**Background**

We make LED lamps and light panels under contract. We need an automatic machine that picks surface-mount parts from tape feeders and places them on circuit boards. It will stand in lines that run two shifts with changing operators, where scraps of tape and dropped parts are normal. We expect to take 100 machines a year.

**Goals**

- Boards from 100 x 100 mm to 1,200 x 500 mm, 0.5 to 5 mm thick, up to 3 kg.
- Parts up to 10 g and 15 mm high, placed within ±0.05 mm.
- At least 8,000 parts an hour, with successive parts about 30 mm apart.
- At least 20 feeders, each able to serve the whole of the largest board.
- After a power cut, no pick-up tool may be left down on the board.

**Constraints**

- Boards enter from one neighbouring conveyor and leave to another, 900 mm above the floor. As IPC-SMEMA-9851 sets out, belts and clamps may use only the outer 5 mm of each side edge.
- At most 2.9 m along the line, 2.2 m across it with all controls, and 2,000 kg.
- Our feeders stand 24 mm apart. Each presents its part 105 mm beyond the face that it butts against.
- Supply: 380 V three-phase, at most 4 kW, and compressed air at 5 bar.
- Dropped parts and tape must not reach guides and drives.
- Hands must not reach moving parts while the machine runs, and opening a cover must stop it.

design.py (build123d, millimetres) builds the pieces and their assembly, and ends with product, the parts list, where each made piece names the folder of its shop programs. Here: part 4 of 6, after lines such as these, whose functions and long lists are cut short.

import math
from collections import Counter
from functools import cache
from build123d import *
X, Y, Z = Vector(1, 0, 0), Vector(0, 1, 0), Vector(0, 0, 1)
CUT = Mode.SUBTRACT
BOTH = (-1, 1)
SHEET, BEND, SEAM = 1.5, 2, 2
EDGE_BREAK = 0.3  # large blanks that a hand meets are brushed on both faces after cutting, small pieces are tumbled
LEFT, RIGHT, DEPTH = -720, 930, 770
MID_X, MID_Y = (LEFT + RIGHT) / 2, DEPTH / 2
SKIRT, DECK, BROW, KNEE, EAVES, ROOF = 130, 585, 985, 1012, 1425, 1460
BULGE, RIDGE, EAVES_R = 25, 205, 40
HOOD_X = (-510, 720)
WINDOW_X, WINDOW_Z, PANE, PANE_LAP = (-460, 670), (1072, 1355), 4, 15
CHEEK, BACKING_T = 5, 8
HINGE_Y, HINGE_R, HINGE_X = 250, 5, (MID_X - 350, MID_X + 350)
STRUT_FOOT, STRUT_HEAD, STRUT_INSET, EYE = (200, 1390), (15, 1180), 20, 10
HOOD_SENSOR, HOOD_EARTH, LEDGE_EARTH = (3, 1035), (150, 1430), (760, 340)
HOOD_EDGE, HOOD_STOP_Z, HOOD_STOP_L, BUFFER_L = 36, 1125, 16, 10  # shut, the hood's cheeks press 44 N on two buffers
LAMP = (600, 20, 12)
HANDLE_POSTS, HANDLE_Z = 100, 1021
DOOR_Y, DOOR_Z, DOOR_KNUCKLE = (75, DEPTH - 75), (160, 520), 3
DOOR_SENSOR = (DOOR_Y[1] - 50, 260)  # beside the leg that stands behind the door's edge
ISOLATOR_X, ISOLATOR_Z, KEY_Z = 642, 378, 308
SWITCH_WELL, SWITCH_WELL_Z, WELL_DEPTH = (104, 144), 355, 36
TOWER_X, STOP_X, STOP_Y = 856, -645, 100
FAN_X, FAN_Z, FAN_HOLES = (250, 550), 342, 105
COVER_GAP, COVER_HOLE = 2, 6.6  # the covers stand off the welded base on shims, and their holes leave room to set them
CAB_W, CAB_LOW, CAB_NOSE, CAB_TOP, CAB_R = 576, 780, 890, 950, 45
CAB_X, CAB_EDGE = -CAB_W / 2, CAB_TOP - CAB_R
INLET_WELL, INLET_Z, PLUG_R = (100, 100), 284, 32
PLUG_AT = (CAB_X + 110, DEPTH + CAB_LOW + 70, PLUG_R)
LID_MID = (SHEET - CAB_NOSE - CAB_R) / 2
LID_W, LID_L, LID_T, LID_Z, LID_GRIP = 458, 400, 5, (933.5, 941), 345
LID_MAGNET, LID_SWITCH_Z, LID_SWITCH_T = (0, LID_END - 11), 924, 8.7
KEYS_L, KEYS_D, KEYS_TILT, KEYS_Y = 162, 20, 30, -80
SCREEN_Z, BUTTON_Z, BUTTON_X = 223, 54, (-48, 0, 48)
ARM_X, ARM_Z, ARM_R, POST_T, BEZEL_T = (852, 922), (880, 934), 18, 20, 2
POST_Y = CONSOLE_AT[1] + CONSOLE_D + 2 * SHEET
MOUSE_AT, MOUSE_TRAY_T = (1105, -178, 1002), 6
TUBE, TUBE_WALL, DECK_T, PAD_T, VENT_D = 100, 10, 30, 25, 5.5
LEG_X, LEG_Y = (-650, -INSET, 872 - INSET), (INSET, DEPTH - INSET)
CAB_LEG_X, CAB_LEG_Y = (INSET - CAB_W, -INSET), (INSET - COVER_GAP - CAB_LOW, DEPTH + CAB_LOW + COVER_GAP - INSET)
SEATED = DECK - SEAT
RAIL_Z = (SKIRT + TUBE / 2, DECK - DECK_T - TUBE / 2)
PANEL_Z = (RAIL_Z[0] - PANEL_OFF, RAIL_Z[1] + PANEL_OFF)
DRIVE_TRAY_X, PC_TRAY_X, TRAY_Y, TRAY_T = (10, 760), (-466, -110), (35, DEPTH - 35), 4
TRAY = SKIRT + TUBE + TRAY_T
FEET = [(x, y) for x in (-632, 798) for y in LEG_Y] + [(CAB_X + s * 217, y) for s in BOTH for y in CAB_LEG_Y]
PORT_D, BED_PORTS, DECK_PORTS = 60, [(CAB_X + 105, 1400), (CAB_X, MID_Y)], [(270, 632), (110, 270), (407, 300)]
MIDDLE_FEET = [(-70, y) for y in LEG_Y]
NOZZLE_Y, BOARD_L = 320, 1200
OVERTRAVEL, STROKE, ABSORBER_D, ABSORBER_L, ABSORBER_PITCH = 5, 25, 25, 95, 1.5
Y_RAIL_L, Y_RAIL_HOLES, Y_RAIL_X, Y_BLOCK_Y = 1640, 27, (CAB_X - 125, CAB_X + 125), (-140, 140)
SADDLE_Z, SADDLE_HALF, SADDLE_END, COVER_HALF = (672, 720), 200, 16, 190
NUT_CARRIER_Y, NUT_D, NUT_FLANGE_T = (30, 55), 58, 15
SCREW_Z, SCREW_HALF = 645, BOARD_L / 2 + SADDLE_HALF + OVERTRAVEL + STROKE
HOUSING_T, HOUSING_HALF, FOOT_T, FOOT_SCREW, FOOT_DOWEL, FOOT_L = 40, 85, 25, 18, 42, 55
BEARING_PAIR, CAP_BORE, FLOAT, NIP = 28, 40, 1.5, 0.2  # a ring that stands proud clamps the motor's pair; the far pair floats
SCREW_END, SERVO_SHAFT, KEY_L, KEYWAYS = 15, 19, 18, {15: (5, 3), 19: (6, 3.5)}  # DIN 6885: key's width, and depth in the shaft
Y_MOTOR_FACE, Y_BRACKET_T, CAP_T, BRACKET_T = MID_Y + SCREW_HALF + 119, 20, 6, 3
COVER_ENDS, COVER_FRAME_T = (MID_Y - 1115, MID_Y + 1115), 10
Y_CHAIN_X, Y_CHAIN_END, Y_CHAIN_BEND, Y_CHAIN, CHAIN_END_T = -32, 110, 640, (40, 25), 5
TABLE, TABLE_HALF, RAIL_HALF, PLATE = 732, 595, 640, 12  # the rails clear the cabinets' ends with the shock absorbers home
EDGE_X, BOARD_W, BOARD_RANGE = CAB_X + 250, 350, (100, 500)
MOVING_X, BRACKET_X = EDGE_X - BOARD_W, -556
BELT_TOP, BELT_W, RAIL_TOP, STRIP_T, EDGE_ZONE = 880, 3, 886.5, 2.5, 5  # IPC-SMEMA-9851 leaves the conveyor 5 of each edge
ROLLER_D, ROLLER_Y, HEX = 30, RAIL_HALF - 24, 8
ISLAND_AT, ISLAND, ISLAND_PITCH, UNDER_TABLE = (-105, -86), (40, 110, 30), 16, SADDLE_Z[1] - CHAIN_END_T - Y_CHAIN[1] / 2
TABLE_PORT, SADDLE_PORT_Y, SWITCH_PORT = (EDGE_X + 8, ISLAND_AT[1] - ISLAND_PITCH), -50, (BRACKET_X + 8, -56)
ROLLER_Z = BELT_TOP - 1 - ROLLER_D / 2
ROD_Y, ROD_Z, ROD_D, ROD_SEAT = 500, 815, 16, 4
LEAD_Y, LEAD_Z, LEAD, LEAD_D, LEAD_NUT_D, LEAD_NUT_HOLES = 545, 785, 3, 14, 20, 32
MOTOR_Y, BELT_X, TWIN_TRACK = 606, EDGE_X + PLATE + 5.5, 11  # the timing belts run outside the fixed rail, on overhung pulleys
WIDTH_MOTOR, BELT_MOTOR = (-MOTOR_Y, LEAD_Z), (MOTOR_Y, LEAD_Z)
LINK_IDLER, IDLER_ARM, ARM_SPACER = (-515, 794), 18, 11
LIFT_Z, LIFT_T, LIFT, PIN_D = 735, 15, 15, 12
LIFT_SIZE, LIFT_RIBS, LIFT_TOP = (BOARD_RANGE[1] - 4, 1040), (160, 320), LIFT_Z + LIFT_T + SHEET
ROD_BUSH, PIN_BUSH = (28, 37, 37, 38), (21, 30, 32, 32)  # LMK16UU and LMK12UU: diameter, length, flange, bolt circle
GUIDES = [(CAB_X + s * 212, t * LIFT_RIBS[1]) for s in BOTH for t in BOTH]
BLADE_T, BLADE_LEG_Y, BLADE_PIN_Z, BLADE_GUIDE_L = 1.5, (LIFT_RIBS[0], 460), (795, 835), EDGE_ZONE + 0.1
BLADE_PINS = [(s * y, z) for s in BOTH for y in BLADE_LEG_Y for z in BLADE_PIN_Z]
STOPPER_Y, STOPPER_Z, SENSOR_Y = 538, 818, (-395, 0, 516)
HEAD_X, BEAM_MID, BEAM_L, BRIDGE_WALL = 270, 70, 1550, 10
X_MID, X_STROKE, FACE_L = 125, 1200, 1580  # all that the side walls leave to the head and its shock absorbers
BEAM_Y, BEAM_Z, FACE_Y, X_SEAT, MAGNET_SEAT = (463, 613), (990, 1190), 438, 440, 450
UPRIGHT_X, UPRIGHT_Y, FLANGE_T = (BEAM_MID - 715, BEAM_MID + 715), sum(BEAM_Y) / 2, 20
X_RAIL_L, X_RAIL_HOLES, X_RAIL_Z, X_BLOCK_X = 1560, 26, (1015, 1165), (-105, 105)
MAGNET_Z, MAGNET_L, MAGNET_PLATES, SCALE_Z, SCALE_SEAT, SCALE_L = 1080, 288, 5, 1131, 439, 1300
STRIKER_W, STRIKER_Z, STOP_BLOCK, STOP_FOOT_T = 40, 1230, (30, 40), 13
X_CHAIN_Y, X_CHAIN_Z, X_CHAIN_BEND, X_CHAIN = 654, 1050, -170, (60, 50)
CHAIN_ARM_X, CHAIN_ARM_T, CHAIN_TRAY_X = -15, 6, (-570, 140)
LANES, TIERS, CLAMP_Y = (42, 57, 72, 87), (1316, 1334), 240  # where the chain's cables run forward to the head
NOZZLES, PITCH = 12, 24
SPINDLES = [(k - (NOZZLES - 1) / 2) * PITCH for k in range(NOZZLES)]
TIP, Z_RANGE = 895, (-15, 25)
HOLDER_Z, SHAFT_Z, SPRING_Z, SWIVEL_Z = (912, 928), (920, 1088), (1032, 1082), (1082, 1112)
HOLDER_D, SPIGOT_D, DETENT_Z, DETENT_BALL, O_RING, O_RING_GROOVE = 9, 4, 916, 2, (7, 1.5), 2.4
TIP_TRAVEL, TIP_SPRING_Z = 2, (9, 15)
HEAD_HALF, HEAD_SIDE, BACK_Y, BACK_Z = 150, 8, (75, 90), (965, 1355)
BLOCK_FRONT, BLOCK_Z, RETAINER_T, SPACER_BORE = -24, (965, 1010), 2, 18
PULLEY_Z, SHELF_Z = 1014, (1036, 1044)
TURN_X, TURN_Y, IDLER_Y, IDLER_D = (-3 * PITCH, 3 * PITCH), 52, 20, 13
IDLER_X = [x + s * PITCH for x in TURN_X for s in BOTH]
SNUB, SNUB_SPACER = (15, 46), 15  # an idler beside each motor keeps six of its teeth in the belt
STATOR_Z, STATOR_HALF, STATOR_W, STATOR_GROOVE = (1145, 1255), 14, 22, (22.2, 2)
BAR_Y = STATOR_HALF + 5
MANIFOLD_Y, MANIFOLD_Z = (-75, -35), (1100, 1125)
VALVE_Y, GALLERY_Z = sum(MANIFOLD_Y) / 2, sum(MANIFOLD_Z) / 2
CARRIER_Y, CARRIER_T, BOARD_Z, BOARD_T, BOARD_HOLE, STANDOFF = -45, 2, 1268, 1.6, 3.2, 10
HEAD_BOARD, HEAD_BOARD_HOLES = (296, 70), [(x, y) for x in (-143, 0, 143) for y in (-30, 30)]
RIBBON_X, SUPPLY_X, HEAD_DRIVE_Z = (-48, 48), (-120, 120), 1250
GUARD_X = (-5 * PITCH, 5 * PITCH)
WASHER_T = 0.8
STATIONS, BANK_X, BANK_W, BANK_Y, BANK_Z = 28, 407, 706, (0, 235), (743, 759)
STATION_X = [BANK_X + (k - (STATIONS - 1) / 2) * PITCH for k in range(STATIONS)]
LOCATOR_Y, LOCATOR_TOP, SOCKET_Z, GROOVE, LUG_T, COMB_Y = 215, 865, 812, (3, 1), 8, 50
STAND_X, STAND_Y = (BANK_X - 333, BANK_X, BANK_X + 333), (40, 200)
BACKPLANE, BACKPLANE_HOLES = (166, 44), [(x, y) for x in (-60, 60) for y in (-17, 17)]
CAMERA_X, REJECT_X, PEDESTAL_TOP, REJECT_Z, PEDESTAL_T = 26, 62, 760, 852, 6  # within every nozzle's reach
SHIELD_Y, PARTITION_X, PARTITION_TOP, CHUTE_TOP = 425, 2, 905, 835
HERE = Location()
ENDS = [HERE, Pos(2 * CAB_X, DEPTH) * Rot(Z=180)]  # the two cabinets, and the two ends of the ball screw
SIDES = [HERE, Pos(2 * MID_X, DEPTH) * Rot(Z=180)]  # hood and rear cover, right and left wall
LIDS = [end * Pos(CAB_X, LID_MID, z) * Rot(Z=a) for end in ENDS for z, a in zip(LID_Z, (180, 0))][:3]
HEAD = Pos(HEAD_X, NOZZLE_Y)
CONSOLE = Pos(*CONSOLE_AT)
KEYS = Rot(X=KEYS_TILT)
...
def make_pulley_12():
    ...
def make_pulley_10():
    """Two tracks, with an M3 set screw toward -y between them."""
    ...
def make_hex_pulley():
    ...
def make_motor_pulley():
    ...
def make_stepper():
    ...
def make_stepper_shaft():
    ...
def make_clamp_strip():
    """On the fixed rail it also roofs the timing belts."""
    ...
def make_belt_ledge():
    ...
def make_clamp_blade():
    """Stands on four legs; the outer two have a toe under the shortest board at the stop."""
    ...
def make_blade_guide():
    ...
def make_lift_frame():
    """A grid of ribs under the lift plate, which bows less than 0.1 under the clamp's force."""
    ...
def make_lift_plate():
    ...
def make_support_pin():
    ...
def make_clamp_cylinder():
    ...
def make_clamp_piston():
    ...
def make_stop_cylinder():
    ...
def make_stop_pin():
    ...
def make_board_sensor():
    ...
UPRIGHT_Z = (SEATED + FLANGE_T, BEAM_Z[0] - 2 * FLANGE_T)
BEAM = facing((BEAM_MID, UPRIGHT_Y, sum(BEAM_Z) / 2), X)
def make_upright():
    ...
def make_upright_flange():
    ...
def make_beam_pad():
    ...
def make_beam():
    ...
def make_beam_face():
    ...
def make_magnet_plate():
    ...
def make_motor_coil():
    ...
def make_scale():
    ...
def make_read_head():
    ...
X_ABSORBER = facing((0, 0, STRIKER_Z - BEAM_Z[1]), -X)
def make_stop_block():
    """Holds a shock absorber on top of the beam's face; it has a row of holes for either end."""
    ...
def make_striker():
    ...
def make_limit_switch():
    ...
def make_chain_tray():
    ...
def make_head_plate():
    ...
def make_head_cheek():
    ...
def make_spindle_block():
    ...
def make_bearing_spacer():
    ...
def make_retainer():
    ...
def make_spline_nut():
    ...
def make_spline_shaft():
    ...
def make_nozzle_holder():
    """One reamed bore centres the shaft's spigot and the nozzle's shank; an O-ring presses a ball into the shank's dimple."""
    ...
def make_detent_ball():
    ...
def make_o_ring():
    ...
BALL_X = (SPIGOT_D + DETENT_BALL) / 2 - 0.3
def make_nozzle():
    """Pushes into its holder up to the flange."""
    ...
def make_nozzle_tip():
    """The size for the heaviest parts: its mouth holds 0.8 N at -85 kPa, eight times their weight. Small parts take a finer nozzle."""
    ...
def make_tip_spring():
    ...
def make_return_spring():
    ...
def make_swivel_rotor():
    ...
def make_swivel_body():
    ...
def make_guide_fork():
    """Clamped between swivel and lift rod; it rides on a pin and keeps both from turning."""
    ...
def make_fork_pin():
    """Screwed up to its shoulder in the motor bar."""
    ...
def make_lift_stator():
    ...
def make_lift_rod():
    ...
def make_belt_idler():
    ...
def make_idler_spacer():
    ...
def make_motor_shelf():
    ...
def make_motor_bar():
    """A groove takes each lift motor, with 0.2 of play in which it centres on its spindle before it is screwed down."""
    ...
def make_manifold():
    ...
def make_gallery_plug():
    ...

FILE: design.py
def make_gallery_fitting():
    """A swivel elbow, with its leg toward +y."""
    with BuildPart() as p:
        turned((0, -10), (8, -10), (8, 0), (10, 0), (10, 9), (7, 9), (7, 22), (0, 22))
        rods(11, Y, (0, 22), (0, 16))
        bores(6, Z, (-10, 19))
        bores(5.5, Y, (0, 22), (0, 16))
    return p.part


def make_ejector():
    """Vacuum valve, blow-off valve, ejector, filter and vacuum switch for one nozzle."""
    with BuildPart() as p:
        slab(panes(15, 40, 2), Z, (0, 5))
        slab(panes(15, 22, 2), Z, (5, 26))
        slab(panes(21, 9, 1, (0, -5), (0, 5)), Z, (9, 24))  # the two solenoids
        turned((0, 26), (6, 26), (6, 48), (4, 48), (4, 56), (0, 56))
        bores(2.5, Z, (0, 56))
        bores(3.4, Z, (0, 5), (0, -16), (0, 16))
    return p.part


def make_nozzle_guard():
    with BuildPart() as p:
        slab(pane(about(GUARD_X[1], 58), (908, 998), 5), Y, (BLOCK_FRONT - BRACKET_T, BLOCK_FRONT))
        clear(GUARD_SCREWS)
    return own(p.part)


def make_head_cover():
    front = MANIFOLD_Y[0] - SHEET
    with BuildPart() as p:
        slab(folded((front, MANIFOLD_Z[0] - 1), (front, 1008), (front + 18, 990)), X, about(0, 2 * (HEAD_HALF + HEAD_SIDE + 1)))
        bores(7, Y, (front, front + SHEET), *[(x, 1025 + 15 * row) for row in range(5) for x in spaced(16 - row % 2, 18)])
        clear(HEAD_COVER_SCREWS)
    return own(p.part)


def make_board_carrier():
    face = (CARRIER_Y - CARRIER_T, CARRIER_Y)
    with BuildPart() as p:
        slab(panes(2 * (HEAD_HALF + HEAD_SIDE + 1), HEAD_BOARD[1] + 6, 3, (0, BOARD_Z)), Y, face)
        bores(4.2, Y, face, *[(x, BOARD_Z + z) for x, z in HEAD_BOARD_HOLES])
        clear(CARRIER_SCREWS)
    return own(p.part)


def circuit_board(size, holes):
    with BuildPart() as p:
        slab(panes(*size, 0), Z, (0, BOARD_T))
        bores(BOARD_HOLE, Z, (0, BOARD_T), *holes)
    return p.part


def make_head_board():
    return circuit_board(HEAD_BOARD, HEAD_BOARD_HOLES)


def make_chain_arm():
    (left, right), front, back, ear = about(CHAIN_ARM_X + 10, 80), BACK_Y[0] - 3, X_CHAIN_Y - NOZZLE_Y + 35, about(CLAMP_Y, 24)
    with BuildPart() as p:
        slab(outline((left, front, 6), (right, front, 6), (right, ear[0], 6), (LANES[-1] + 22, ear[0], 6), (LANES[-1] + 22, ear[1], 6), (right, ear[1], 6), (right, back, 6), (left, back, 6)),
             Z, (BACK_Z[1], BACK_Z[1] + CHAIN_ARM_T))
        clear(CHAIN_ARM_SCREWS, X_CHAIN_HEAD_SCREWS, CABLE_CLAMP_SCREWS)
    return own(p.part)


def make_cable_clamp():
    span = about(CLAMP_Y, 16)
    with BuildPart() as p:
        block((LANES[0] - 18, LANES[-1] + 18), span, (TIERS[0] - 10, BACK_Z[1]))
        bores(8.5, Y, span, *[(x, z) for x in LANES for z in TIERS])
        bores(4, Z, (BACK_Z[1] - 12, BACK_Z[1]), *CLAMP_HOLES)
    return p.part


def make_mark_camera():
    """Lamp box, lens and camera on a mounting flange at x = 0."""
    with BuildPart() as p:
        slab(panes(52, 52, 3, (-27, 0)), Z, (0, 58))
        block((-5, 0), about(0, 52), (52, 122))
        rods(26, Z, (58, 135), (-27, 0))
        slab(panes(30, 30, 3, (-27, 0)), Z, (135, 178))
        rods(10, Z, (178, 178 + PLUG), (-27, -6), (-27, 6))  # plugs of supply and data
        rods(14, Y, (-28, 0), (-27, 24))
        bores(36, Z, (0, 20), (-27, 0))
        bores(5.5, X, (-5, 0), (-20, 112), (20, 112))
    return p.part


# ---- Feeder bank

def make_feeder_base():
    with BuildPart() as p:
        block(about(BANK_X, BANK_W), BANK_Y, BANK_Z)
        clear(BANK_SCREWS, LOCATOR_SCREWS)
        tap(COMB_SCREWS, APRON_SCREWS, LATCH_BAR_SCREWS, placed=True)
    return own(p.part)


def make_locating_plate():
    """A feeder butts against it with pins and plug, and its nose reaches over the top to the nozzles' line."""
    face = (LOCATOR_Y, BANK_Y[1])
    with BuildPart() as p:
        block(about(BANK_X, BANK_W), face, (BANK_Z[1], LOCATOR_TOP))
        slab(panes(11, 32, 5.5, *[(x, SOCKET_Z) for x in STATION_X]), Y, face, CUT)  # for each feeder's plug
        slab(panes(15, 10, 5, *[(x, SOCKET_Z + 41) for x in STATION_X]), Y, face, CUT)
        bores(10, Y, face, *[(x, SOCKET_Z - 41) for x in STATION_X])  # for its locating pins
        bores(7, Y, face, *[(x, SOCKET_Z + s * 26) for x in STATION_X for s in BOTH])
        slab(panes(3, 120, 0, *[(x, SOCKET_Z) for x in spaced(STATIONS + 1, PITCH, BANK_X)]), Y, (LOCATOR_Y, LOCATOR_Y + 1), CUT)
        tap(LOCATOR_SCREWS, BACKPLANE_SCREWS, BACKPLANE_COVER_SCREWS, placed=True)
    return own(p.part)


def make_feeder_comb(edge=EDGE_BREAK):
    face = (BANK_Z[1], BANK_Z[1] + BRACKET_T)
    with BuildPart() as p:
        slab(pane(about(BANK_X, BANK_W), (COMB_Y, LOCATOR_Y - 0.5), 2), Z, face)
        slab(panes(12, 44, 6, *[(x, COMB_Y) for x in STATION_X]), Z, face, CUT)
        break_edges(p, edge, BRACKET_T)
        clear(COMB_SCREWS)
    return own(p.part)


def make_feeder_apron(edge=EDGE_BREAK):
    with BuildPart() as p:
        slab(folded((28, 0), (0, 0), (0, -62), (14, -76)), X, about(0, BANK_W / 2 - 3))
        break_edges(p, edge)
        clear(APRON_SCREWS)
    return p.part


def make_latch_bar():
    with BuildPart() as p:
        block(about(BANK_X, BANK_W), (BANK_Y[0] - LUG_T - 6, BANK_Y[0] - LUG_T), BANK_Z)
        clear(LATCH_BAR_SCREWS, placed=True)
    return own(p.part)


def make_latch_lug():
    with BuildPart() as p:
        slab(pane(about(0, 22), (-48, 8), 3), Y, (-LUG_T, 0))
        clear(LATCH_BAR_SCREWS)
    return p.part


def make_stand_web():
    with BuildPart() as p:
        block(about(BANK_X, 20), STAND_Y, (STAND_FOOT_Z[1], BANK_Z[0]))
        tap(BANK_SCREWS)
    return own(p.part)


def make_stand_foot():
    with BuildPart() as p:
        block(STAND_FEET[1], STAND_Y, STAND_FOOT_Z)
        clear(STAND_SCREWS)
    return own(p.part)


def make_stand_end_foot():
    with BuildPart() as p:
        block(STAND_FEET[0], STAND_Y, STAND_FOOT_Z)
        clear(STAND_SCREWS)
    return own(p.part)


def make_stand_tie():
    with BuildPart() as p:
        block(about(0, STAND_X[1] - STAND_X[0] - 20), about(0, 10), about(0, 40))
    return p.part


def make_backplane():
    return circuit_board(BACKPLANE, BACKPLANE_HOLES)


def make_board_spacer():
    return sleeve(6, 3.2, 4)


def make_backplane_cover():
    """Sheds tape and dropped parts past the boards"""
    back = BANK_Y[1] + 40
    with BuildPart() as p:
        slab(folded((BANK_Y[1], LOCATOR_TOP - 1), (BANK_Y[1], LOCATOR_TOP - 19), (back, SOCKET_Z + 12), (back, SOCKET_Z - 42)), X, about(BANK_X, BANK_W - 30))
        clear(BACKPLANE_COVER_SCREWS)
    return own(p.part)


def pedestal(height, width, foot_screws):
    top = height - DECK - PEDESTAL_T
    slab(folded((-25, top), (37, top), (37, 0), (90, 0), t=PEDESTAL_T), X, about(0, width))
    clear(foot_screws)


def make_pedestal():
    with BuildPart() as p:
        pedestal(PEDESTAL_TOP, 46, PEDESTAL_SCREWS)
        tap(CAMERA_SCREWS, through=PEDESTAL_T)
    return p.part


def make_reject_stand():
    with BuildPart() as p:
        pedestal(REJECT_Z, 23, REJECT_STAND_SCREWS)
        bores(SMALL_DOWEL[0], Z, (0, REJECT_Z - DECK), *REJECT_PINS)
    return p.part


def make_part_camera():
    with BuildPart() as p:
        slab(panes(46, 46, 3), Z, (0, 3))
        block(about(0, 46), (8, 23), (3, 45))
        slab(panes(46, 60, 3), Z, (45, 105))
        rods(10, Y, (-30 - PLUG, -30), *[(x, 60) for x in spaced(3, 14)])  # plugs of data, trigger and supply
        turned((0, 85), (10, 85), (20, 105), (0, 105), mode=CUT)  # ring lamp round the lens
        bores(4.5, Z, (0, 3), (-12, 0), (12, 0))
    return p.part


REJECT_DEPTH = 12


def make_reject_tray():
    """Lifts off two pins to be emptied."""
    with BuildPart() as p:
        block(about(0, 25), about(0, 70), (0, 20))
        slab(panes(21, 66, 5), Z, (20 - REJECT_DEPTH, 20), CUT)
        pin_holes(SMALL_DOWEL[0] + 0.2, 5, *[facing((*pin, 0), -Z) for pin in REJECT_PINS])
    return p.part


def make_bay_shield():
    with BuildPart() as p:
        slab(folded((SHIELD_Y, BEAM_Z[0] - 6), (SHIELD_Y, DECK), (SHIELD_Y + 35, DECK), t=BRACKET_T), X, (4, 716))
        clear(SHIELD_SCREWS)
        tap(PARTITION_BACK_SCREWS, CHUTE_SCREWS, through=BRACKET_T)
    return own(p.part)


def make_bay_partition(edge=EDGE_BREAK):
    """Carries the cabinet's side on to the shield, between hands in the bay and the table."""
    inner, fold = PARTITION_X - BRACKET_T, 2 * BRACKET_T
    face, gate = (inner, PARTITION_X), about(NOZZLE_Y, 40)
    with BuildPart() as flanges:
        slab(folded((inner, DECK + 20), (inner, DECK), (32, DECK), t=BRACKET_T), Y, (SEAM, 230))
        slab(folded((PARTITION_X, PARTITION_TOP - 20), (PARTITION_X, PARTITION_TOP), (-22, PARTITION_TOP), t=BRACKET_T), Y, (SEAM, gate[0] - 20))
        slab(folded((32, SHIELD_Y), (inner, SHIELD_Y), (inner, SHIELD_Y - 20), t=BRACKET_T), Z, (DECK + 40, PARTITION_TOP - 15))
        break_edges(flanges, edge, BRACKET_T)
    with BuildPart() as p:
        slab(pane((SEAM, SHIELD_Y - fold), (DECK + fold, PARTITION_TOP - fold)), X, face)
        slab(pane(gate, (TIP + Z_RANGE[0] - 5, PARTITION_TOP + 10), 5), X, face, CUT)  # the nozzles pass here
        slab(pane(about(DECK_PORTS[1][1], 50), (DECK - 10, DECK + 23), 5), X, face, CUT)  # the table's cables
        break_edges(p, edge, BRACKET_T)
        add(flanges.part)
        clear(PARTITION_FOOT_SCREWS, PARTITION_BACK_SCREWS)
    return own(p.part)


def make_tape_chute():
    """Leads spent tape and dropped parts over the deck's ports and out under the feeders"""
    with BuildPart() as p:
        slab(folded((STAND_Y[1] + 8, DECK + 1), (SHIELD_Y, CHUTE_TOP - 35), (SHIELD_Y, CHUTE_TOP)), X, (REJECT_X + 14, BANK_X + BANK_W / 2))
        slope = p.faces().sort_by(SortBy.AREA)[-1]
        with Locations(facing((BANK_X, STAND_Y[1] + 8, DECK + 1), slope.normal_at())):
            Box(32, 100, 10, mode=CUT)  # the backplanes' cables rise here, behind the stand's middle web
        clear(CHUTE_SCREWS)
    return own(p.part)


# ---- Electrics and air

def tray(span, screws, *patterns):
    with BuildPart() as p:
        slab(pane(span, TRAY_Y, 5), Z, (TRAY - TRAY_T, TRAY))
        clear(screws)
        tap(*patterns, through=TRAY_T)
    return own(p.part)


def make_drive_tray():
    return tray(DRIVE_TRAY_X, TRAY_SCREWS[0], DIN_SCREWS, *UNIT_SCREWS.values())


def make_computer_tray():
    return tray(PC_TRAY_X, TRAY_SCREWS[1], UNIT_SCREWS["Computer"], UNIT_SCREWS["Air unit"])


def unit_case(length, width, height, screw=4):
    """A case with cooling slots, on a flange with two holes."""
    slab(panes(length, width + 30, 3), Z, (0, 2))
    slab(panes(length, width, 3), Z, (2, height))
    slab(panes(length - 16, 4, 0, *[(0, y) for y in spaced(int(width / 12), 10) if abs(y) > 14]), Z, (height - 3, height), CUT)
    bores(THREAD[screw][1], Z, (0, 2), *[(0, s * (width / 2 + 8)) for s in BOTH])


def cased_unit(length, width, height, sockets):
    """Each lead has its own keyed plug on top."""
    with BuildPart() as p:
        unit_case(length, width, height - PLUG)
        slab(panes(PLUG_PITCH - 1, 18, 0, *[(n * PLUG_PITCH, 0) for n in sockets]), Z, (height - PLUG, height))
    return p.part


def make_mains_filter():
    return cased_unit(*UNITS["Mains filter"][2:])


def make_supply_24_v():
    return cased_unit(*UNITS["Supply 24 V"][2:])


def make_supply_48_v():
    return cased_unit(*UNITS["Supply 48 V"][2:])


def make_motion_controller():
    return cased_unit(*UNITS["Motion controller"][2:])


def make_x_drive():
    return cased_unit(*UNITS["X drive"][2:])


def make_y_drive():
    return cased_unit(*UNITS["Y drive"][2:])


def make_stepper_drive():
    return cased_unit(*UNITS["Stepper drive"][2:])


def make_computer():
    return cased_unit(*UNITS["Computer"][2:])


def make_head_drive():
    """x is up: the plugs of lift motors and ribbons are on top, the steppers' below, supply and bus behind."""
    with BuildPart() as p:
        unit_case(96, 240, 30, LIFT_DRIVE_SCREWS.d)
        slab(panes(12, 6, 0, *[(-0.8 * x, 13) for x in SPINDLES]), X, (48, 48 + PLUG))
        slab(panes(30, 6, 0, *[(-0.8 * x, 23) for x in RIBBON_X]), X, (48, 48 + PLUG))
        slab(panes(16, 10, 0, *[(-x - 26, BACK_Y[0] - TURN_Y) for x in TURN_X]), X, (-48 - PLUG, -48))
        slab(panes(20, 12, 0, *[(30, -x) for x in LANES[2:]]), Z, (-PLUG, 0))
    return p.part


def make_valve_island():
    """Hangs under the table, with plugs and push-in fittings on both sides."""
    (width, length, height), level = ISLAND, UNDER_TABLE - TABLE + PLATE
    with BuildPart() as p:
        slab(panes(width, length + 30, 3), Z, (-2, 0))
        slab(panes(width, length, 3), Z, (-height, -2))
        rods(11, X, (0, width / 2 + PLUG), *[(y, level) for y in spaced(6, ISLAND_PITCH)])
        block((-width / 2 - PLUG, 0), about(SADDLE_PORT_Y - ISLAND_AT[1], 22), about(level, 11))
        bores(4.5, Z, (-2, 0), *ISLAND_HOLES)
    return p.part


def make_earth_lug():
    with BuildPart() as p:
        slab(pane((-5, 22), about(0, 10), 5), Z, (0, EARTH_LUG_T))
        rods(6, Z, (EARTH_LUG_T, 10), (17, 0))
        bores(4.3, Z, (0, EARTH_LUG_T))
    return p.part


def make_air_unit():
    """Pressure switch and filter-regulator, then the dump valve and regulator of the conveyor's branch, in a row on their bracket."""
    length, width, height = UNITS["Air unit"][2:5]
    with BuildPart() as p:
        slab(panes(length, width + 30, 3), Z, (0, 2))
        block(about(0, length), (20, 23), (2, 125))
        slab(panes(50, 42, 4, *[(x, 0) for x in spaced(4, 56)]), Z, (90, 130))
        rods(18, X, about(0, length + 16), (0, 110))
        rods(36, Z, (20, height), (-28, 0), (84, 0))
        rods(36, Y, (-36, 0), (-28, 110), (84, 110))
        bores(4.5, Z, (0, 2), *[(0, s * (width / 2 + 8)) for s in BOTH])
    return p.part


def make_din_rail():
    """EN 60715 top-hat rail, 35 x 7.5."""
    half, length = [(13.5, 0), (13.5, 6.5), (17.5, 6.5), (17.5, 7.5), (12.5, 7.5), (12.5, 1)], DIN_X[1] - DIN_X[0]
    with BuildPart() as p:
        slab(outline(*half, *[(-y, z) for y, z in half[::-1]]), X, about(0, length))
        bores(4.5, Z, (0, 1), *[(x, 0) for x in about(0, length - 20)])
    return p.part


def rail_unit(width, height):
    half = [(17.6, 7.5), (17.6, 6.4), (16.9, 6.4), (17.9, 3), (40, 3), (40, height - 20), (22, height - 20), (22, height)]
    with BuildPart() as p:
        slab(outline(*half, *[(-y, z) for y, z in half[::-1]]), X, about(0, width))
    return p.part


def make_breaker():
    return rail_unit(*SWITCHGEAR["Breaker"][1:])


def make_contactor():
    return rail_unit(*SWITCHGEAR["Contactor"][1:])


def make_safety_relay():
    return rail_unit(*SWITCHGEAR["Safety relay"][1:])


def make_terminal_block():
    return rail_unit(*SWITCHGEAR["Terminal block"][1:])


def make_fan():
    with BuildPart() as p:
        slab(panes(120, 120, 6), Z, (0, 25))
        bores(114, Z, (0, 25))
        rods(44, Z, (0, 23))
        block(about(0, 116), about(0, 6), (0, 3))
        with Locations(*[Rot(Z=360 / 7 * k) * Pos(37, 0, 13) * Rot(X=35) for k in range(7)]):
            Box(36, 22, 1.5)
        bores(4, Z, (0, 25), *square(FAN_HOLES))
    return p.part


def make_work_lamp():
    with BuildPart() as p:
        slab(panes(*LAMP[:2], 3), Z, (0, LAMP[2]))
        bores(4.5, Z, (0, LAMP[2]), *LAMP_HOLES)
    return p.part


def make_hood_sensor():
    with BuildPart() as p:
        turned((0, 0), (6, 0), (6, 35), (5, 35), (5, 45), (0, 45))
    return p.part


def make_lid_magnet():
    with BuildPart() as p:
        rods(10, Z, (0, 4))
    return p.part


def make_lid_switch():
    with BuildPart() as p:
        slab(panes(36, 16, 2), Z, (0, LID_SWITCH_T))
        bores(3.4, Z, (0, LID_SWITCH_T), (-12, 0), (12, 0))
    return p.part


# ---- Standard parts

def make_screw(head, d, length):
    across, high, key = HEADS[head][d]
    crown = [(across / 2, high * 0.9), (across * 0.45, high)] if head == "Cap" else [(across / 2, high * 0.15), (across * 0.42, high * 0.5), (across * 0.2, high)]
    with BuildPart() as p:
        turned((0, -length), (d / 2, -length), (d / 2, 0), (across / 2, 0), *crown, (0, high))
        slab(hexagon(key), Z, (high * 0.45, high), CUT)
    return p.part


def make_nut(d, flats, height):
    with BuildPart() as p:
        slab(hexagon(flats), Z, (0, height))
        bores(d, Z, (0, height))
    return p.part


def make_set_screw(d, length):
    with BuildPart() as p:
        rods(d, Z, (-length, 0))
        slab(hexagon(d / 2), Z, (-0.4 * d, 0), CUT)
    return p.part


def make_dowel(d, length):
    with BuildPart() as p:
        rods(d, Z, (0, length))
        chamfer(p.edges().filter_by(GeomType.CIRCLE), d / 10)
    return p.part


def make_cover_shim():
    with BuildPart() as p:
        slab(panes(24, 24, 2), Z, (0, COVER_GAP))
        slab(panes(COVER_HOLE, 24 + COVER_HOLE, COVER_HOLE, (0, 12)), Z, (0, COVER_GAP), CUT)
    return p.part


def make_standoff():
    return sleeve(4.2, 3, STANDOFF)


def make_inner_ring(size):
    bore, split_at, _, width = BEARINGS[size]
    return sleeve(split_at, bore, width)


def make_outer_ring(size):
    _, split_at, outside, width = BEARINGS[size]
    return sleeve(outside, split_at + 0.06, width)


# ---- Places of repeated pieces

HINGES = [Pos(x, HINGE_Y, ROOF + HINGE_R) for x in HINGE_X]
STRUT_LINE = Vector(0, *STRUT_HEAD) - Vector(0, *STRUT_FOOT)
TABS = [*EARTH_TABS, *[side * facing((RIGHT - SHEET, DOOR_Y[1] + 7, 420), -X) for side in SIDES], *[place * Pos(Z=-SHEET - CHEEK) for place in REAR_FACE_SCREWS.places]]
DOOR_HINGES = [side * facing((RIGHT, DOOR_Y[0] + DOOR_KNUCKLE + 0.5, sum(DOOR_Z) / 2), X, Z) for side in SIDES]
ISOLATOR = facing((ISOLATOR_X, WELL_DEPTH, ISOLATOR_Z), -Y)
INLETS = [end * facing((CAB_X, WELL_DEPTH - CAB_LOW, INLET_Z), -Y) for end in ENDS]
BUTTONS = [CONSOLE * facing((x, -BEZEL_T - SHEET, BUTTON_Z), -Y) for x in BUTTON_X]
TOWER = Pos(TOWER_X, MID_Y, ROOF)
FLIP = Rot(X=180)
ACROSS = [(y, z, turn) for y, turn in zip(LEG_Y, (HERE, FLIP)) for z in RAIL_Z]
LEGS = [(x, y, turn) for xs, ys in ((LEG_X, LEG_Y), (CAB_LEG_X, CAB_LEG_Y)) for y, turn in zip(ys, (HERE, FLIP)) for x in xs]
BALL_SCREW = facing((CAB_X, MID_Y, SCREW_Z), Y)
SERVO = facing((CAB_X, Y_MOTOR_FACE, SCREW_Z), -Y)
COUPLING = BALL_SCREW * Pos(Z=COUPLING_AT)
ABSORBERS = [(end * Y_ABSORBER, HOUSING_T) for end in ENDS] + [(stop * X_ABSORBER, STOP_BLOCK[0]) for stop in X_STOPS]  # and the walls that they pass
LEAD_SCREWS = [facing((BRACKET_X, s * LEAD_Y, LEAD_Z), X) for s in BOTH]
HEX_SHAFT = facing((BRACKET_X, ROLLER_Y, ROLLER_Z), X)
DRIVE_ROLLERS, IDLER_ROLLERS = ([facing((x, y, ROLLER_Z), X * s) for x, s in zip((EDGE_X, MOVING_X), BOTH)] for y in (ROLLER_Y, -ROLLER_Y))
BLADE_GUIDES = [edge * facing((0, *pin), -X) for edge in EDGES for pin in BLADE_PINS]
STOP_RING_X = (BRACKET_X, EDGE_X - BOARD_RANGE[0] + ROD_BUSH[1] + 1)  # 1 beyond each end of the width's range
STOPPER = Pos(EDGE_X - 22, STOPPER_Y, STOPPER_Z)
TURN_MOTORS = [HEAD * facing((x, TURN_Y, SHELF_Z[1]), -Z) for x in TURN_X]


def spindles(z):
    return [HEAD * Pos(x, 0, z) for x in SPINDLES]


PULLEYS_12 = spindles(PULLEY_Z)
PULLEYS_10 = [facing((BELT_X - 4.5, s * LEAD_Y, LEAD_Z), X, -Y) for s in BOTH]
HEX_PULLEY = facing((BELT_X - 5, ROLLER_Y, ROLLER_Z), X, -Y)
MOTOR_PULLEYS = [HEAD * Pos(x, TURN_Y, PULLEY_Z) * Rot(Z=180) for x in TURN_X] + [facing((BELT_X + 5, y, z), -X, Z) for y, z in (WIDTH_MOTOR, BELT_MOTOR)]
SET_SCREWS = [place * facing((0, -reach - 4, z), -Y) for places, reach, z in ((PULLEYS_12, 6, 14), (PULLEYS_10, 4.5, 10), ([HEX_PULLEY], HEX / 2, 14), (MOTOR_PULLEYS, 2, 14)) for place in places]
SNUBS = [HEAD * Pos(x + SNUB[0], SNUB[1], SHELF_Z[0] - SNUB_SPACER) for x in TURN_X]
TURN_IDLERS = [HEAD * Pos(x, IDLER_Y, BLOCK_Z[1] + 7) for x in IDLER_X] + [snub * Pos(Z=-4) for snub in SNUBS]
BEARING_PLACES = {623: [*TURN_IDLERS, TENSIONER * Pos(Z=BRACKET_T + ARM_SPACER)], 625: [place * Pos(Z=1) for place in IDLER_ROLLERS], 626: [HEX_SHAFT * Pos(Z=-6)],
                  6800: [place * Pos(Z=z) for z in (CROSS_L, -5) for place in LEAD_SCREWS], 6801: spindles(BLOCK_Z[0]) + spindles(BLOCK_Z[1] - 5),
                  6802: [place * Pos(Z=-5) for place in DRIVE_ROLLERS], 7204: [end * BALL_SCREW * Pos(Z=journal + z) for end, journal in zip(ENDS, JOURNALS) for z in (0, 14)]}
BRIDGE_DOWELS = [Pos(upright + x, UPRIGHT_Y + y, z) for z in (SEATED - FLANGE_T, UPRIGHT_Z[1]) for upright in UPRIGHT_X for x, y in DOWELS]
SMALL_DOWELS = [*[HEAD * mouth * Pos(Z=-HEAD_SIDE) for mouths in DOWEL_MOUTHS.values() for mouth in mouths], *[Pos(REJECT_X + x, NOZZLE_Y + y, REJECT_Z - 12) for x, y in REJECT_PINS]]
HOOD_SWITCH = facing((HOOD_X[0] - SEAM, *HOOD_SENSOR), -X)
DOOR_SWITCHES = [side * facing((RIGHT - SHEET - SEAM, *DOOR_SENSOR), -X) for side in SIDES]
HOOD_STOPS = [facing((x - s * (HOOD_STOP_L / 2 - SEAM), HOOD_EDGE + BUFFER_L, HOOD_STOP_Z), -Y) for x, s in zip(HOOD_X, BOTH)]


def at(places, piece):
    return [place * piece for place in places]

def screws(head, d, length):
    return at([place for s in Screws.patterns if (s.head, s.d, s.length) == (head, d, length) for place in s.places], make_screw(head, d, length))


if __name__ == "__main__":
    assembly = Compound(children=[
        *at(SIDES, make_side_wall()),  # Side wall
        HERE * make_front_right_strap(),  # Front right strap-1
        HERE * make_rear_right_strap(),  # Rear right strap-1
        HERE * make_front_left_strap(),  # Front left strap-1
        HERE * make_rear_left_strap(),  # Rear left strap-1
        *at([side * Pos(x, 0) for side in SIDES for x in (HOOD_X[0] - SEAM - CHEEK, HOOD_X[1] + SEAM)], make_pillar_cheek()),  # Pillar cheek
        *at(SIDES, make_roof_ledge()),  # Roof ledge
        HERE * make_roof(),  # Roof-1
        *at([Pos(MID_X, HINGE_Y + s * 17, ROOF - SHEET - CHEEK) for s in BOTH], make_hinge_bar()),  # Hinge bar
        SIDES[1] * make_cover_bar(),  # Cover bar-1
        LAMP_AT * make_work_lamp(),  # Work lamp-1
        HERE * make_hood(),  # Hood-1
        SIDES[1] * make_rear_cover(),  # Rear cover-1
        *at(TABS, make_weld_tab()),  # Weld tab
        *at([place * Pos(Z=-SEAM) for place in DOOR_SWITCHES], make_sensor_tab()),  # Sensor tab
        *at([Pos(x, 0) for x in (HOOD_X[0], HOOD_X[1] - CHEEK)], make_hood_cheek()),  # Hood cheek
        *at(HOOD_STOPS, make_hood_stop()),  # Hood stop
        *at(HOOD_STOPS, make_buffer()),  # Hood buffer
        *at([side * facing((MID_X, SHEET - BULGE, sum(WINDOW_Z) / 2), Y) for side in SIDES], make_hood_window()),  # Hood window
        *at([side * facing((MID_X, -BULGE, HANDLE_Z), -Y) for side in SIDES], make_hood_handle()),  # Hood handle
        *at(HINGES, make_hinge_pin_leaf()),  # Hinge pin leaf
        *at(HINGES, make_hinge_leaf()),  # Hinge leaf
        *at([facing((x, *STRUT_FOOT), STRUT_LINE) for x, _ in STRUT_X], make_gas_spring_tube()),  # Gas spring tube
        *at([facing((x, *STRUT_HEAD), -STRUT_LINE) for x, _ in STRUT_X], make_gas_spring_rod()),  # Gas spring rod
        *at([facing((x, *STRUT_HEAD), way) * Pos(Z=EYE / 2 - HOOD_PIVOT) for x, way in STRUT_X], make_hood_pivot()),  # Hood pivot
        *at([facing((x, *STRUT_FOOT), way) * Pos(Z=EYE / 2 - PILLAR_PIVOT) for x, way in STRUT_X], make_pillar_pivot()),  # Pillar pivot
        *at(SIDES, make_door()),  # Door
        *at(DOOR_HINGES, make_door_hinge_pin_leaf()),  # Door hinge pin leaf
        *at(DOOR_HINGES, make_door_hinge_leaf()),  # Door hinge leaf
        *at(LATCHES, make_latch_housing()),  # Latch housing
        *at(LATCHES, make_latch_spindle()),  # Latch spindle
        *at(LATCHES, make_latch_cam()),  # Latch cam
        HERE * make_front_panel(),  # Front panel-1
        HERE * make_rear_panel(),  # Rear panel-1
        facing((ISOLATOR_X, WELL_DEPTH + SHEET, SWITCH_WELL_Z), -Y) * make_switch_well(),  # Switch well-1
        *at([inlet * Pos(Z=-SHEET) for inlet in INLETS], make_inlet_well()),  # Inlet well
        HERE * make_right_cabinet_side(),  # Right cabinet side-1
        HERE * make_left_cabinet_side(),  # Left cabinet side-1
        HERE * make_cabinet_nose(),  # Cabinet nose-1
        ENDS[1] * make_right_tail_side(),  # Right tail side-1
        ENDS[1] * make_left_tail_side(),  # Left tail side-1
        ENDS[1] * make_cabinet_tail(),  # Cabinet tail-1
        HERE * make_cabinet_rim(),  # Cabinet rim-1
        HERE * make_right_rim_corner(),  # Right rim corner-1
        HERE * make_left_rim_corner(),  # Left rim corner-1
        ENDS[1] * make_rear_top(),  # Rear top-1
        LIDS[2] * make_rear_window(),  # Rear window-1
        *at([end * turn for end in ENDS for turn in BULKHEADS], make_bulkhead()),  # Bulkhead
        *at([end * Pos(CAB_X + s * TRACK_X, LID_MID, TRACK_Z) * Rot(Z=-90 * s) for end in ENDS for s in BOTH], make_lid_track()),  # Lid track
        *at(LIDS[:2], make_lid()),  # Lid
        *at([lid * Pos(0, LID_GRIP, LID_T) for lid in LIDS], make_lid_handle()),  # Lid handle
        *at([lid * Pos(*LID_MAGNET, 0.5) for lid in LIDS], make_lid_magnet()),  # Lid magnet
        CONSOLE * make_console_face(),  # Console face-1
        CONSOLE * make_console_back(),  # Console back-1
        CONSOLE * make_screen_band(),  # Screen band-1
        CONSOLE * make_keyboard_band(),  # Keyboard band-1
        HERE * make_console_arm(),  # Console arm-1
        HERE * make_arm_backing(),  # Arm backing-1
        HERE * make_console_post(),  # Console post-1
        HERE * make_mouse_tray(),  # Mouse tray-1
        Pos(*MOUSE_AT) * make_mouse(),  # Mouse-1
        CONSOLE * facing((0, 0, SCREEN_Z), -Y) * make_monitor(),  # Monitor-1
        CONSOLE * facing((0, 0, SCREEN_Z), -Y) * make_screen(),  # Screen-1
        CONSOLE * KEYS * Pos(0, KEYS_Y) * make_keyboard(),  # Keyboard-1
        BUTTONS[1] * Pos(Z=-BEZEL_T - SHEET) * make_button_bezel(),  # Button bezel-1
        BUTTONS[1] * Pos(Z=-SHEET) * make_button_plate(),  # Button plate-1
        BUTTONS[0] * make_push_button(),  # Start button-1
        BUTTONS[1] * make_push_button(),  # Halt button-1
        *at([BUTTONS[2], ISOLATOR * Pos(0, KEY_Z - ISOLATOR_Z)], make_push_button()),  # Push button
        *at([facing((CONSOLE_PORT[0], y, CONSOLE_PORT[1]), Y) for y in (-BULGE, POST_Y - SHEET)], make_grommet()),  # Grommet
        TOWER * make_tower_base(),  # Tower base-1
        TOWER * Pos(Z=143) * make_tower_lamp(),  # Green lamp-1
        TOWER * Pos(Z=196) * make_tower_lamp(),  # Amber lamp-1
        TOWER * Pos(Z=249) * make_tower_lamp(),  # Red lamp-1
        TOWER * Pos(Z=302) * make_tower_cap(),  # Tower cap-1
        *at(STOP_BUTTONS, make_stop_button()),  # Stop button
        ISOLATOR * make_isolator_plate(),  # Isolator plate-1
        ISOLATOR * make_isolator_knob(),  # Isolator knob-1
        ISOLATOR * make_isolator_switch(),  # Isolator switch-1
        INLETS[0] * make_bulkhead_fitting(),  # Air inlet-1
        INLETS[1] * make_bulkhead_fitting(),  # Mains gland-1
        facing(PLUG_AT, X) * make_mains_plug(),  # Mains plug-1
        *at([Pos(x, y) for x, y in FEET + MIDDLE_FEET], make_levelling_foot()),  # Levelling foot
        *at([Pos(x, y, SKIRT - PAD_T) for x, y in FEET], make_foot_pad()),  # Foot pad
        *at([Pos(x, y, SKIRT - PAD_T) for x, y in MIDDLE_FEET], make_long_foot_pad()),  # Long foot pad
        *at([Pos(x, y, SKIRT - PAD_T - 21.5) for x, y in FEET + MIDDLE_FEET], make_nut(24, 36, 21.5)),  # Foot nut
        *at([place * Pos(Z=-SHEET - 10) for place in (*INLETS, TOWER * Pos(Z=-CHEEK))], make_nut(20, 30, 10)),  # Nut M20
        *at([*[place * Pos(Z=-13) for place in BUTTONS], ISOLATOR * Pos(0, KEY_Z - ISOLATOR_Z, -SHEET - 8), *[latch * Pos(Z=-SHEET - 8) for latch in LATCHES]], make_nut(16, 24, 8)),  # Nut M16
        *at([place * Pos(Z=-SHEET - 6) for place in STOP_BUTTONS], make_nut(22, 28, 6)),  # Stop button nut
        *at([Pos(x, y, sum(PANEL_Z) / 2) * turn * Rot(Y=90) for x, y, turn in LEGS], make_leg()),  # Leg
        *at([Pos(sum(LEG_X[1:]) / 2, y, z) * turn for y, z, turn in ACROSS], make_bay_rail()),  # Bay rail
        *at([Pos(sum(LEG_X[:2]) / 2, y, z) * turn for y, z, turn in ACROSS], make_tunnel_rail()),  # Tunnel rail
        *at([Pos(x, MID_Y, z) * Rot(Z=90) for x in LEG_X for z in RAIL_Z], make_side_rail()),  # Side rail
        *at([end * Pos(x, (CAB_LEG_Y[0] + LEG_Y[0]) / 2, z) * Rot(Z=90) * turn for end in ENDS for x, turn in zip(CAB_LEG_X, (FLIP, HERE)) for z in RAIL_Z], make_cabinet_rail()),  # Cabinet rail
        *at([end * Pos(CAB_X, CAB_LEG_Y[0], z) for end in ENDS for z in RAIL_Z], make_end_rail()),  # End rail
        *at(ENDS, make_cabinet_end()),  # Cabinet end
        *at([place * Pos(Z=-s.grip) for s in SHIMMED for place in s.places], make_cover_shim()),  # Cover shim
        HERE * make_bed(),  # Bed-1
        HERE * make_right_deck(),  # Right deck-1
        HERE * make_left_deck(),  # Left deck-1
        *at(Y_RAILS, make_rail_bar()),  # Rail bar
        *at(Y_RAILS, make_y_rail()),  # Y rail
        *at([rail * Pos(y - MID_Y, 0) for rail in Y_RAILS for y in Y_BLOCK_Y], make_y_block()),  # Y block
        *at(SADDLES, make_saddle_side()),  # Saddle side
        *at([Pos(2 * CAB_X, 0) * Rot(Z=180), HERE], make_saddle_end()),  # Saddle end
        HERE * make_nut_carrier(),  # Nut carrier-1
        *at(ENDS, make_bearing_block()),  # Bearing block
        *at(CAPS, make_bearing_cap()),  # Bearing cap
        BALL_SCREW * Pos(Z=JOURNALS[0] + BEARING_PAIR) * make_thrust_ring(),  # Thrust ring-1
        HERE * make_servo_bracket(),  # Servo bracket-1
        BALL_SCREW * make_ball_screw(),  # Ball screw-1
        BALL_SCREW * Pos(Z=NUT_CARRIER_Y[1] - MID_Y) * make_ball_nut(),  # Ball nut-1
        *at([end * BALL_SCREW * Pos(Z=journal + BEARING_PAIR) for end, journal in zip(ENDS, JOURNALS)], make_bearing_nut()),  # Bearing nut
        COUPLING * make_coupling(),  # Coupling-1
        COUPLING_GUARD * make_coupling_guard(),  # Coupling guard-1
        *at([COUPLING * facing((0, depth - shaft / 2 - width - 8, KEY_AT[shaft]), -Y) for shaft, (width, depth) in KEYWAYS.items()], make_set_screw(6, 8)),  # Set screw M6
        COUPLING * Pos(Z=KEY_AT[SCREW_END]) * parallel_key(SCREW_END),  # Screw key-1
        COUPLING * Pos(Z=KEY_AT[SERVO_SHAFT]) * parallel_key(SERVO_SHAFT),  # Servo key-1
        SERVO * make_servo(),  # Servo-1
        SERVO * make_servo_shaft(),  # Servo shaft-1
        *at([place for place, _ in ABSORBERS], make_shock_absorber()),  # Shock absorber
        *at([place * Pos(Z=-wall - 8) for place, wall in ABSORBERS], make_nut(ABSORBER_D, 32, 8)),  # Absorber nut
        *at([*Y_SWITCHES, WIDTH_SWITCH], make_limit_switch()),  # Travel switch
        ANCHORS[0] * Rot(Z=180) * make_front_way_cover(),  # Front way cover-1
        ANCHORS[1] * Rot(Z=180) * make_rear_way_cover(),  # Rear way cover-1
        *at([Pos(CAB_X, y, DECK) for y in (-SADDLE_HALF - COVER_FRAME_T, SADDLE_HALF)], make_way_cover_frame()),  # Way cover frame
        *at(ANCHORS, make_cover_anchor()),  # Cover anchor
        Pos(Y_CHAIN_X, Y_CHAIN_BEND, DECK + Y_CHAIN_R) * Rot(Z=-90) * make_y_chain(),  # Y chain-1
        Pos(Y_CHAIN_X, Y_CHAIN_END, SADDLE_Z[1]) * Rot(Z=-90) * make_y_chain_end(),  # Y chain end-1
        HERE * make_table(),  # Table-1
        HERE * make_fixed_rail(),  # Fixed rail-1
        HERE * make_moving_rail(),  # Moving rail-1
        HERE * make_side_bracket(),  # Side bracket-1
        *at([facing((BRACKET_X - ROD_SEAT, s * ROD_Y, ROD_Z), X) for s in BOTH], make_guide_rod()),  # Guide rod

        *at(ROD_BUSHES, make_rod_bush()),  # Rod bush
        *at([facing((x, s * ROD_Y, ROD_Z), X) for x in STOP_RING_X for s in BOTH], make_stop_ring()),  # Stop ring
        *at(LEAD_SCREWS, make_lead_screw()),  # Lead screw
        *at([place * Pos(Z=MOVING_X - BRACKET_X) for place in LEAD_SCREWS], make_lead_nut()),  # Lead nut
        HEX_SHAFT * make_hex_shaft(),  # Hex shaft-1
        *at(DRIVE_ROLLERS, make_drive_roller()),  # Drive roller
        *at(IDLER_ROLLERS, make_idler_roller()),  # Idler roller
        *at(IDLER_ROLLERS, make_idler_shim()),  # Idler shim
        *at([edge * facing((-BELT_W - 0.4, 0, ROLLER_Z), X) for edge in EDGES], make_board_belt()),  # Board belt
        facing((BELT_X + TWIN_TRACK - 3, 0, LEAD_Z), X) * make_link_belt(),  # Link belt-1
        TENSIONER * make_idler_arm(),  # Idler arm-1
        TENSIONER * Pos(Z=BRACKET_T) * sleeve(5, 3.2, ARM_SPACER),  # Arm shim-1
        facing((BELT_X - 3, *WIDTH_MOTOR), X) * make_width_belt(),  # Width belt-1
        facing((BELT_X - 3, *BELT_MOTOR), X) * make_feed_belt(),  # Feed belt-1
        *at([HEAD * Pos(x, 0, PULLEY_Z + 2) for x in TURN_X], make_turn_belt()),  # Turn belt
        *at(PULLEYS_12, make_pulley_12()),  # Pulley 12
        *at(PULLEYS_10, make_pulley_10()),  # Pulley 10
        HEX_PULLEY * make_hex_pulley(),  # Hex pulley-1
        *at(MOTOR_PULLEYS, make_motor_pulley()),  # Motor pulley
        *at(SET_SCREWS, make_set_screw(3, 4)),  # Set screw M3
        *at(TURN_MOTORS + MOUNTS, make_stepper()),  # Stepper
        *at(TURN_MOTORS + MOUNTS, make_stepper_shaft()),  # Stepper shaft
        *at(EDGES, make_clamp_strip()),  # Clamp strip
        *at(EDGES, make_belt_ledge()),  # Belt ledge
        *at(EDGES, make_clamp_blade()),  # Clamp blade
        *at(BLADE_GUIDES, make_blade_guide()),  # Blade guide
        *at([place * Pos(Z=BLADE_GUIDE_L) for place in BLADE_GUIDES], sleeve(12, 4.3, 1)),  # Washer M4
        *at([place * Pos(Z=-WASHER_T) for s in (TURN_MOTOR_SCREWS, CONVEYOR_MOTOR_SCREWS, LEDGE_SCREWS) for place in s.places], sleeve(9, 3.2, WASHER_T)),  # Washer M3
        HERE * make_lift_frame(),  # Lift frame-1
        HERE * make_lift_plate(),  # Lift plate-1
        *at([Pos(x, y, LIFT_Z) for x, y in GUIDES], make_guide_pin()),  # Guide pin
        *at(PIN_BUSHES, make_pin_bush()),  # Pin bush
        *at([Pos(EDGE_X - 55, y, LIFT_TOP) for y in spaced(6, 180)], make_support_pin()),  # Support pin
        Pos(CAB_X, 0, SADDLE_Z[1]) * make_clamp_cylinder(),  # Clamp cylinder-1
        Pos(CAB_X, 0, SADDLE_Z[1]) * make_clamp_piston(),  # Clamp piston-1
        STOPPER * make_stop_cylinder(),  # Stop cylinder-1
        STOPPER * make_stop_pin(),  # Stop pin-1
        *at([Pos(EDGE_X, y, 815) for y in SENSOR_Y], make_board_sensor()),  # Board sensor
        ISLAND_PLACE * make_valve_island(),  # Valve island-1
        *at([Pos(x, UPRIGHT_Y, sum(UPRIGHT_Z) / 2) for x in UPRIGHT_X], make_upright()),  # Upright
        *at([Pos(x, UPRIGHT_Y, z) * turn for z, turn in zip(UPRIGHT_Z, (FLIP, HERE)) for x in UPRIGHT_X], make_upright_flange()),  # Upright flange
        *at([Pos(x, UPRIGHT_Y, BEAM_Z[0] - FLANGE_T) for x in UPRIGHT_X], make_beam_pad()),  # Beam pad
        *at([*BRIDGE_DOWELS, *[Pos(*pin, SEATED - 15) for pin in BED_DOWELS]], make_dowel(10, 40)),  # Dowel
        BEAM * make_beam(),  # Beam-1
        HERE * make_beam_face(),  # Beam face-1
        *at(X_RAILS, make_x_rail()),  # X rail
        *at([rail * Pos(HEAD_X - X_MID + x, 0) for rail in X_RAILS for x in X_BLOCK_X], make_x_block()),  # X block
        *at(MAGNETS, make_magnet_plate()),  # Magnet plate
        HEAD * facing((0, BACK_Y[1], MAGNET_Z), Y) * make_motor_coil(),  # Motor coil-1
        facing((X_MID, SCALE_SEAT, SCALE_Z), -Y) * make_scale(),  # Scale-1
        HEAD * facing((0, BACK_Y[1], SCALE_Z), Y) * make_read_head(),  # Read head-1
        *at(X_STOPS, make_stop_block()),  # Stop block
        *at(X_SWITCHES, make_limit_switch()),  # Limit switch
        HERE * make_chain_tray(),  # Chain tray-1
        Pos(X_CHAIN_BEND, X_CHAIN_Y, X_CHAIN_Z + X_CHAIN_R) * make_x_chain(),  # X chain-1
        Pos(HEAD_X + CHAIN_ARM_X, X_CHAIN_Y, BACK_Z[1]) * make_x_chain_end(),  # X chain end-1
        HEAD * make_head_plate(),  # Head plate-1
        HEAD * make_striker(),  # Striker-1
        *at(SMALL_DOWELS, make_dowel(*SMALL_DOWEL)),  # Small dowel
        *at([HEAD, HEAD * Pos(2 * HEAD_HALF + HEAD_SIDE, 0)], make_head_cheek()),  # Head cheek
        HEAD * make_spindle_block(),  # Spindle block-1
        *at([HEAD * Pos(Z=z) for z in (BLOCK_Z[0] - RETAINER_T, BLOCK_Z[1])], make_retainer()),  # Retainer
        *at(spindles(BLOCK_Z[0] + 5), make_bearing_spacer()),  # Bearing spacer
        *at(spindles(BLOCK_Z[0]), make_spline_nut()),  # Spline nut
        *at(spindles(SHAFT_Z[0]), make_spline_shaft()),  # Spline shaft
        *at(spindles(HOLDER_Z[0]), make_nozzle_holder()),  # Nozzle holder
        *at([place * Pos(BALL_X, 0) for place in spindles(DETENT_Z)], make_detent_ball()),  # Detent ball
        *at(spindles(DETENT_Z), make_o_ring()),  # O-ring
        *at(spindles(TIP), make_nozzle()),  # Nozzle
        *at(spindles(TIP), make_nozzle_tip()),  # Nozzle tip
        *at(spindles(TIP + TIP_SPRING_Z[0]), make_tip_spring()),  # Tip spring
        *at(spindles(SPRING_Z[0]), make_return_spring()),  # Return spring
        *at(spindles(SWIVEL_Z[0]), make_swivel_rotor()),  # Swivel rotor
        *at(spindles(SWIVEL_Z[0]), make_swivel_body()),  # Swivel body
        *at(spindles(SWIVEL_Z[1]), make_guide_fork()),  # Guide fork
        *at([place * Pos(0, BAR_Y) for place in spindles(STATOR_Z[0])], make_fork_pin()),  # Fork pin
        *at(spindles(STATOR_Z[0]), make_lift_stator()),  # Lift stator
        *at(spindles(SWIVEL_Z[1]), make_lift_rod()),  # Lift rod
        *at([HEAD * Pos(x, IDLER_Y, BLOCK_Z[1]) for x in IDLER_X], make_idler_spacer()),  # Idler spacer
        *at(SNUBS, sleeve(5, 3.2, SNUB_SPACER)),  # Snub spacer
        *at([place * Pos(Z=-1.5) for place in TURN_IDLERS] + [BEARING_PLACES[623][-1] * Pos(Z=-1)], make_belt_idler()),  # Belt idler
        HEAD * make_motor_shelf(),  # Motor shelf-1
        HEAD * make_motor_bar(),  # Motor bar-1
        HEAD * make_manifold(),  # Manifold-1
        HEAD * facing((-HEAD_HALF, VALVE_Y, GALLERY_Z), -X) * make_gallery_plug(),  # Gallery plug-1
        HEAD * facing((HEAD_HALF, VALVE_Y, GALLERY_Z), X) * make_gallery_fitting(),  # Gallery fitting-1
        *at([place * Pos(0, VALVE_Y) for place in spindles(MANIFOLD_Z[1])], make_ejector()),  # Ejector
        *at([HEAD * Pos(x - GUARD_X[1], 0) for x in GUARD_X], make_nozzle_guard()),  # Nozzle guard
        HEAD * make_head_cover(),  # Head cover-1
        HEAD * make_board_carrier(),  # Board carrier-1
        *at([HEAD * facing((x, CARRIER_Y, BOARD_Z + z), -Y) for x, z in HEAD_BOARD_HOLES], make_standoff()),  # Standoff
        HEAD * facing((0, CARRIER_Y - STANDOFF, BOARD_Z), -Y) * make_head_board(),  # Head board-1
        HEAD * facing((0, BACK_Y[0], HEAD_DRIVE_Z), -Y, Z) * make_head_drive(),  # Head drive-1
        HEAD * make_chain_arm(),  # Chain arm-1
        HEAD * make_cable_clamp(),  # Cable clamp-1
        HEAD * Pos(-HEAD_HALF - HEAD_SIDE, 0, 910) * make_mark_camera(),  # Mark camera-1
        HERE * make_feeder_base(),  # Feeder base-1
        HERE * make_locating_plate(),  # Locating plate-1
        HERE * make_feeder_comb(),  # Feeder comb-1
        *at(APRONS, make_feeder_apron()),  # Feeder apron
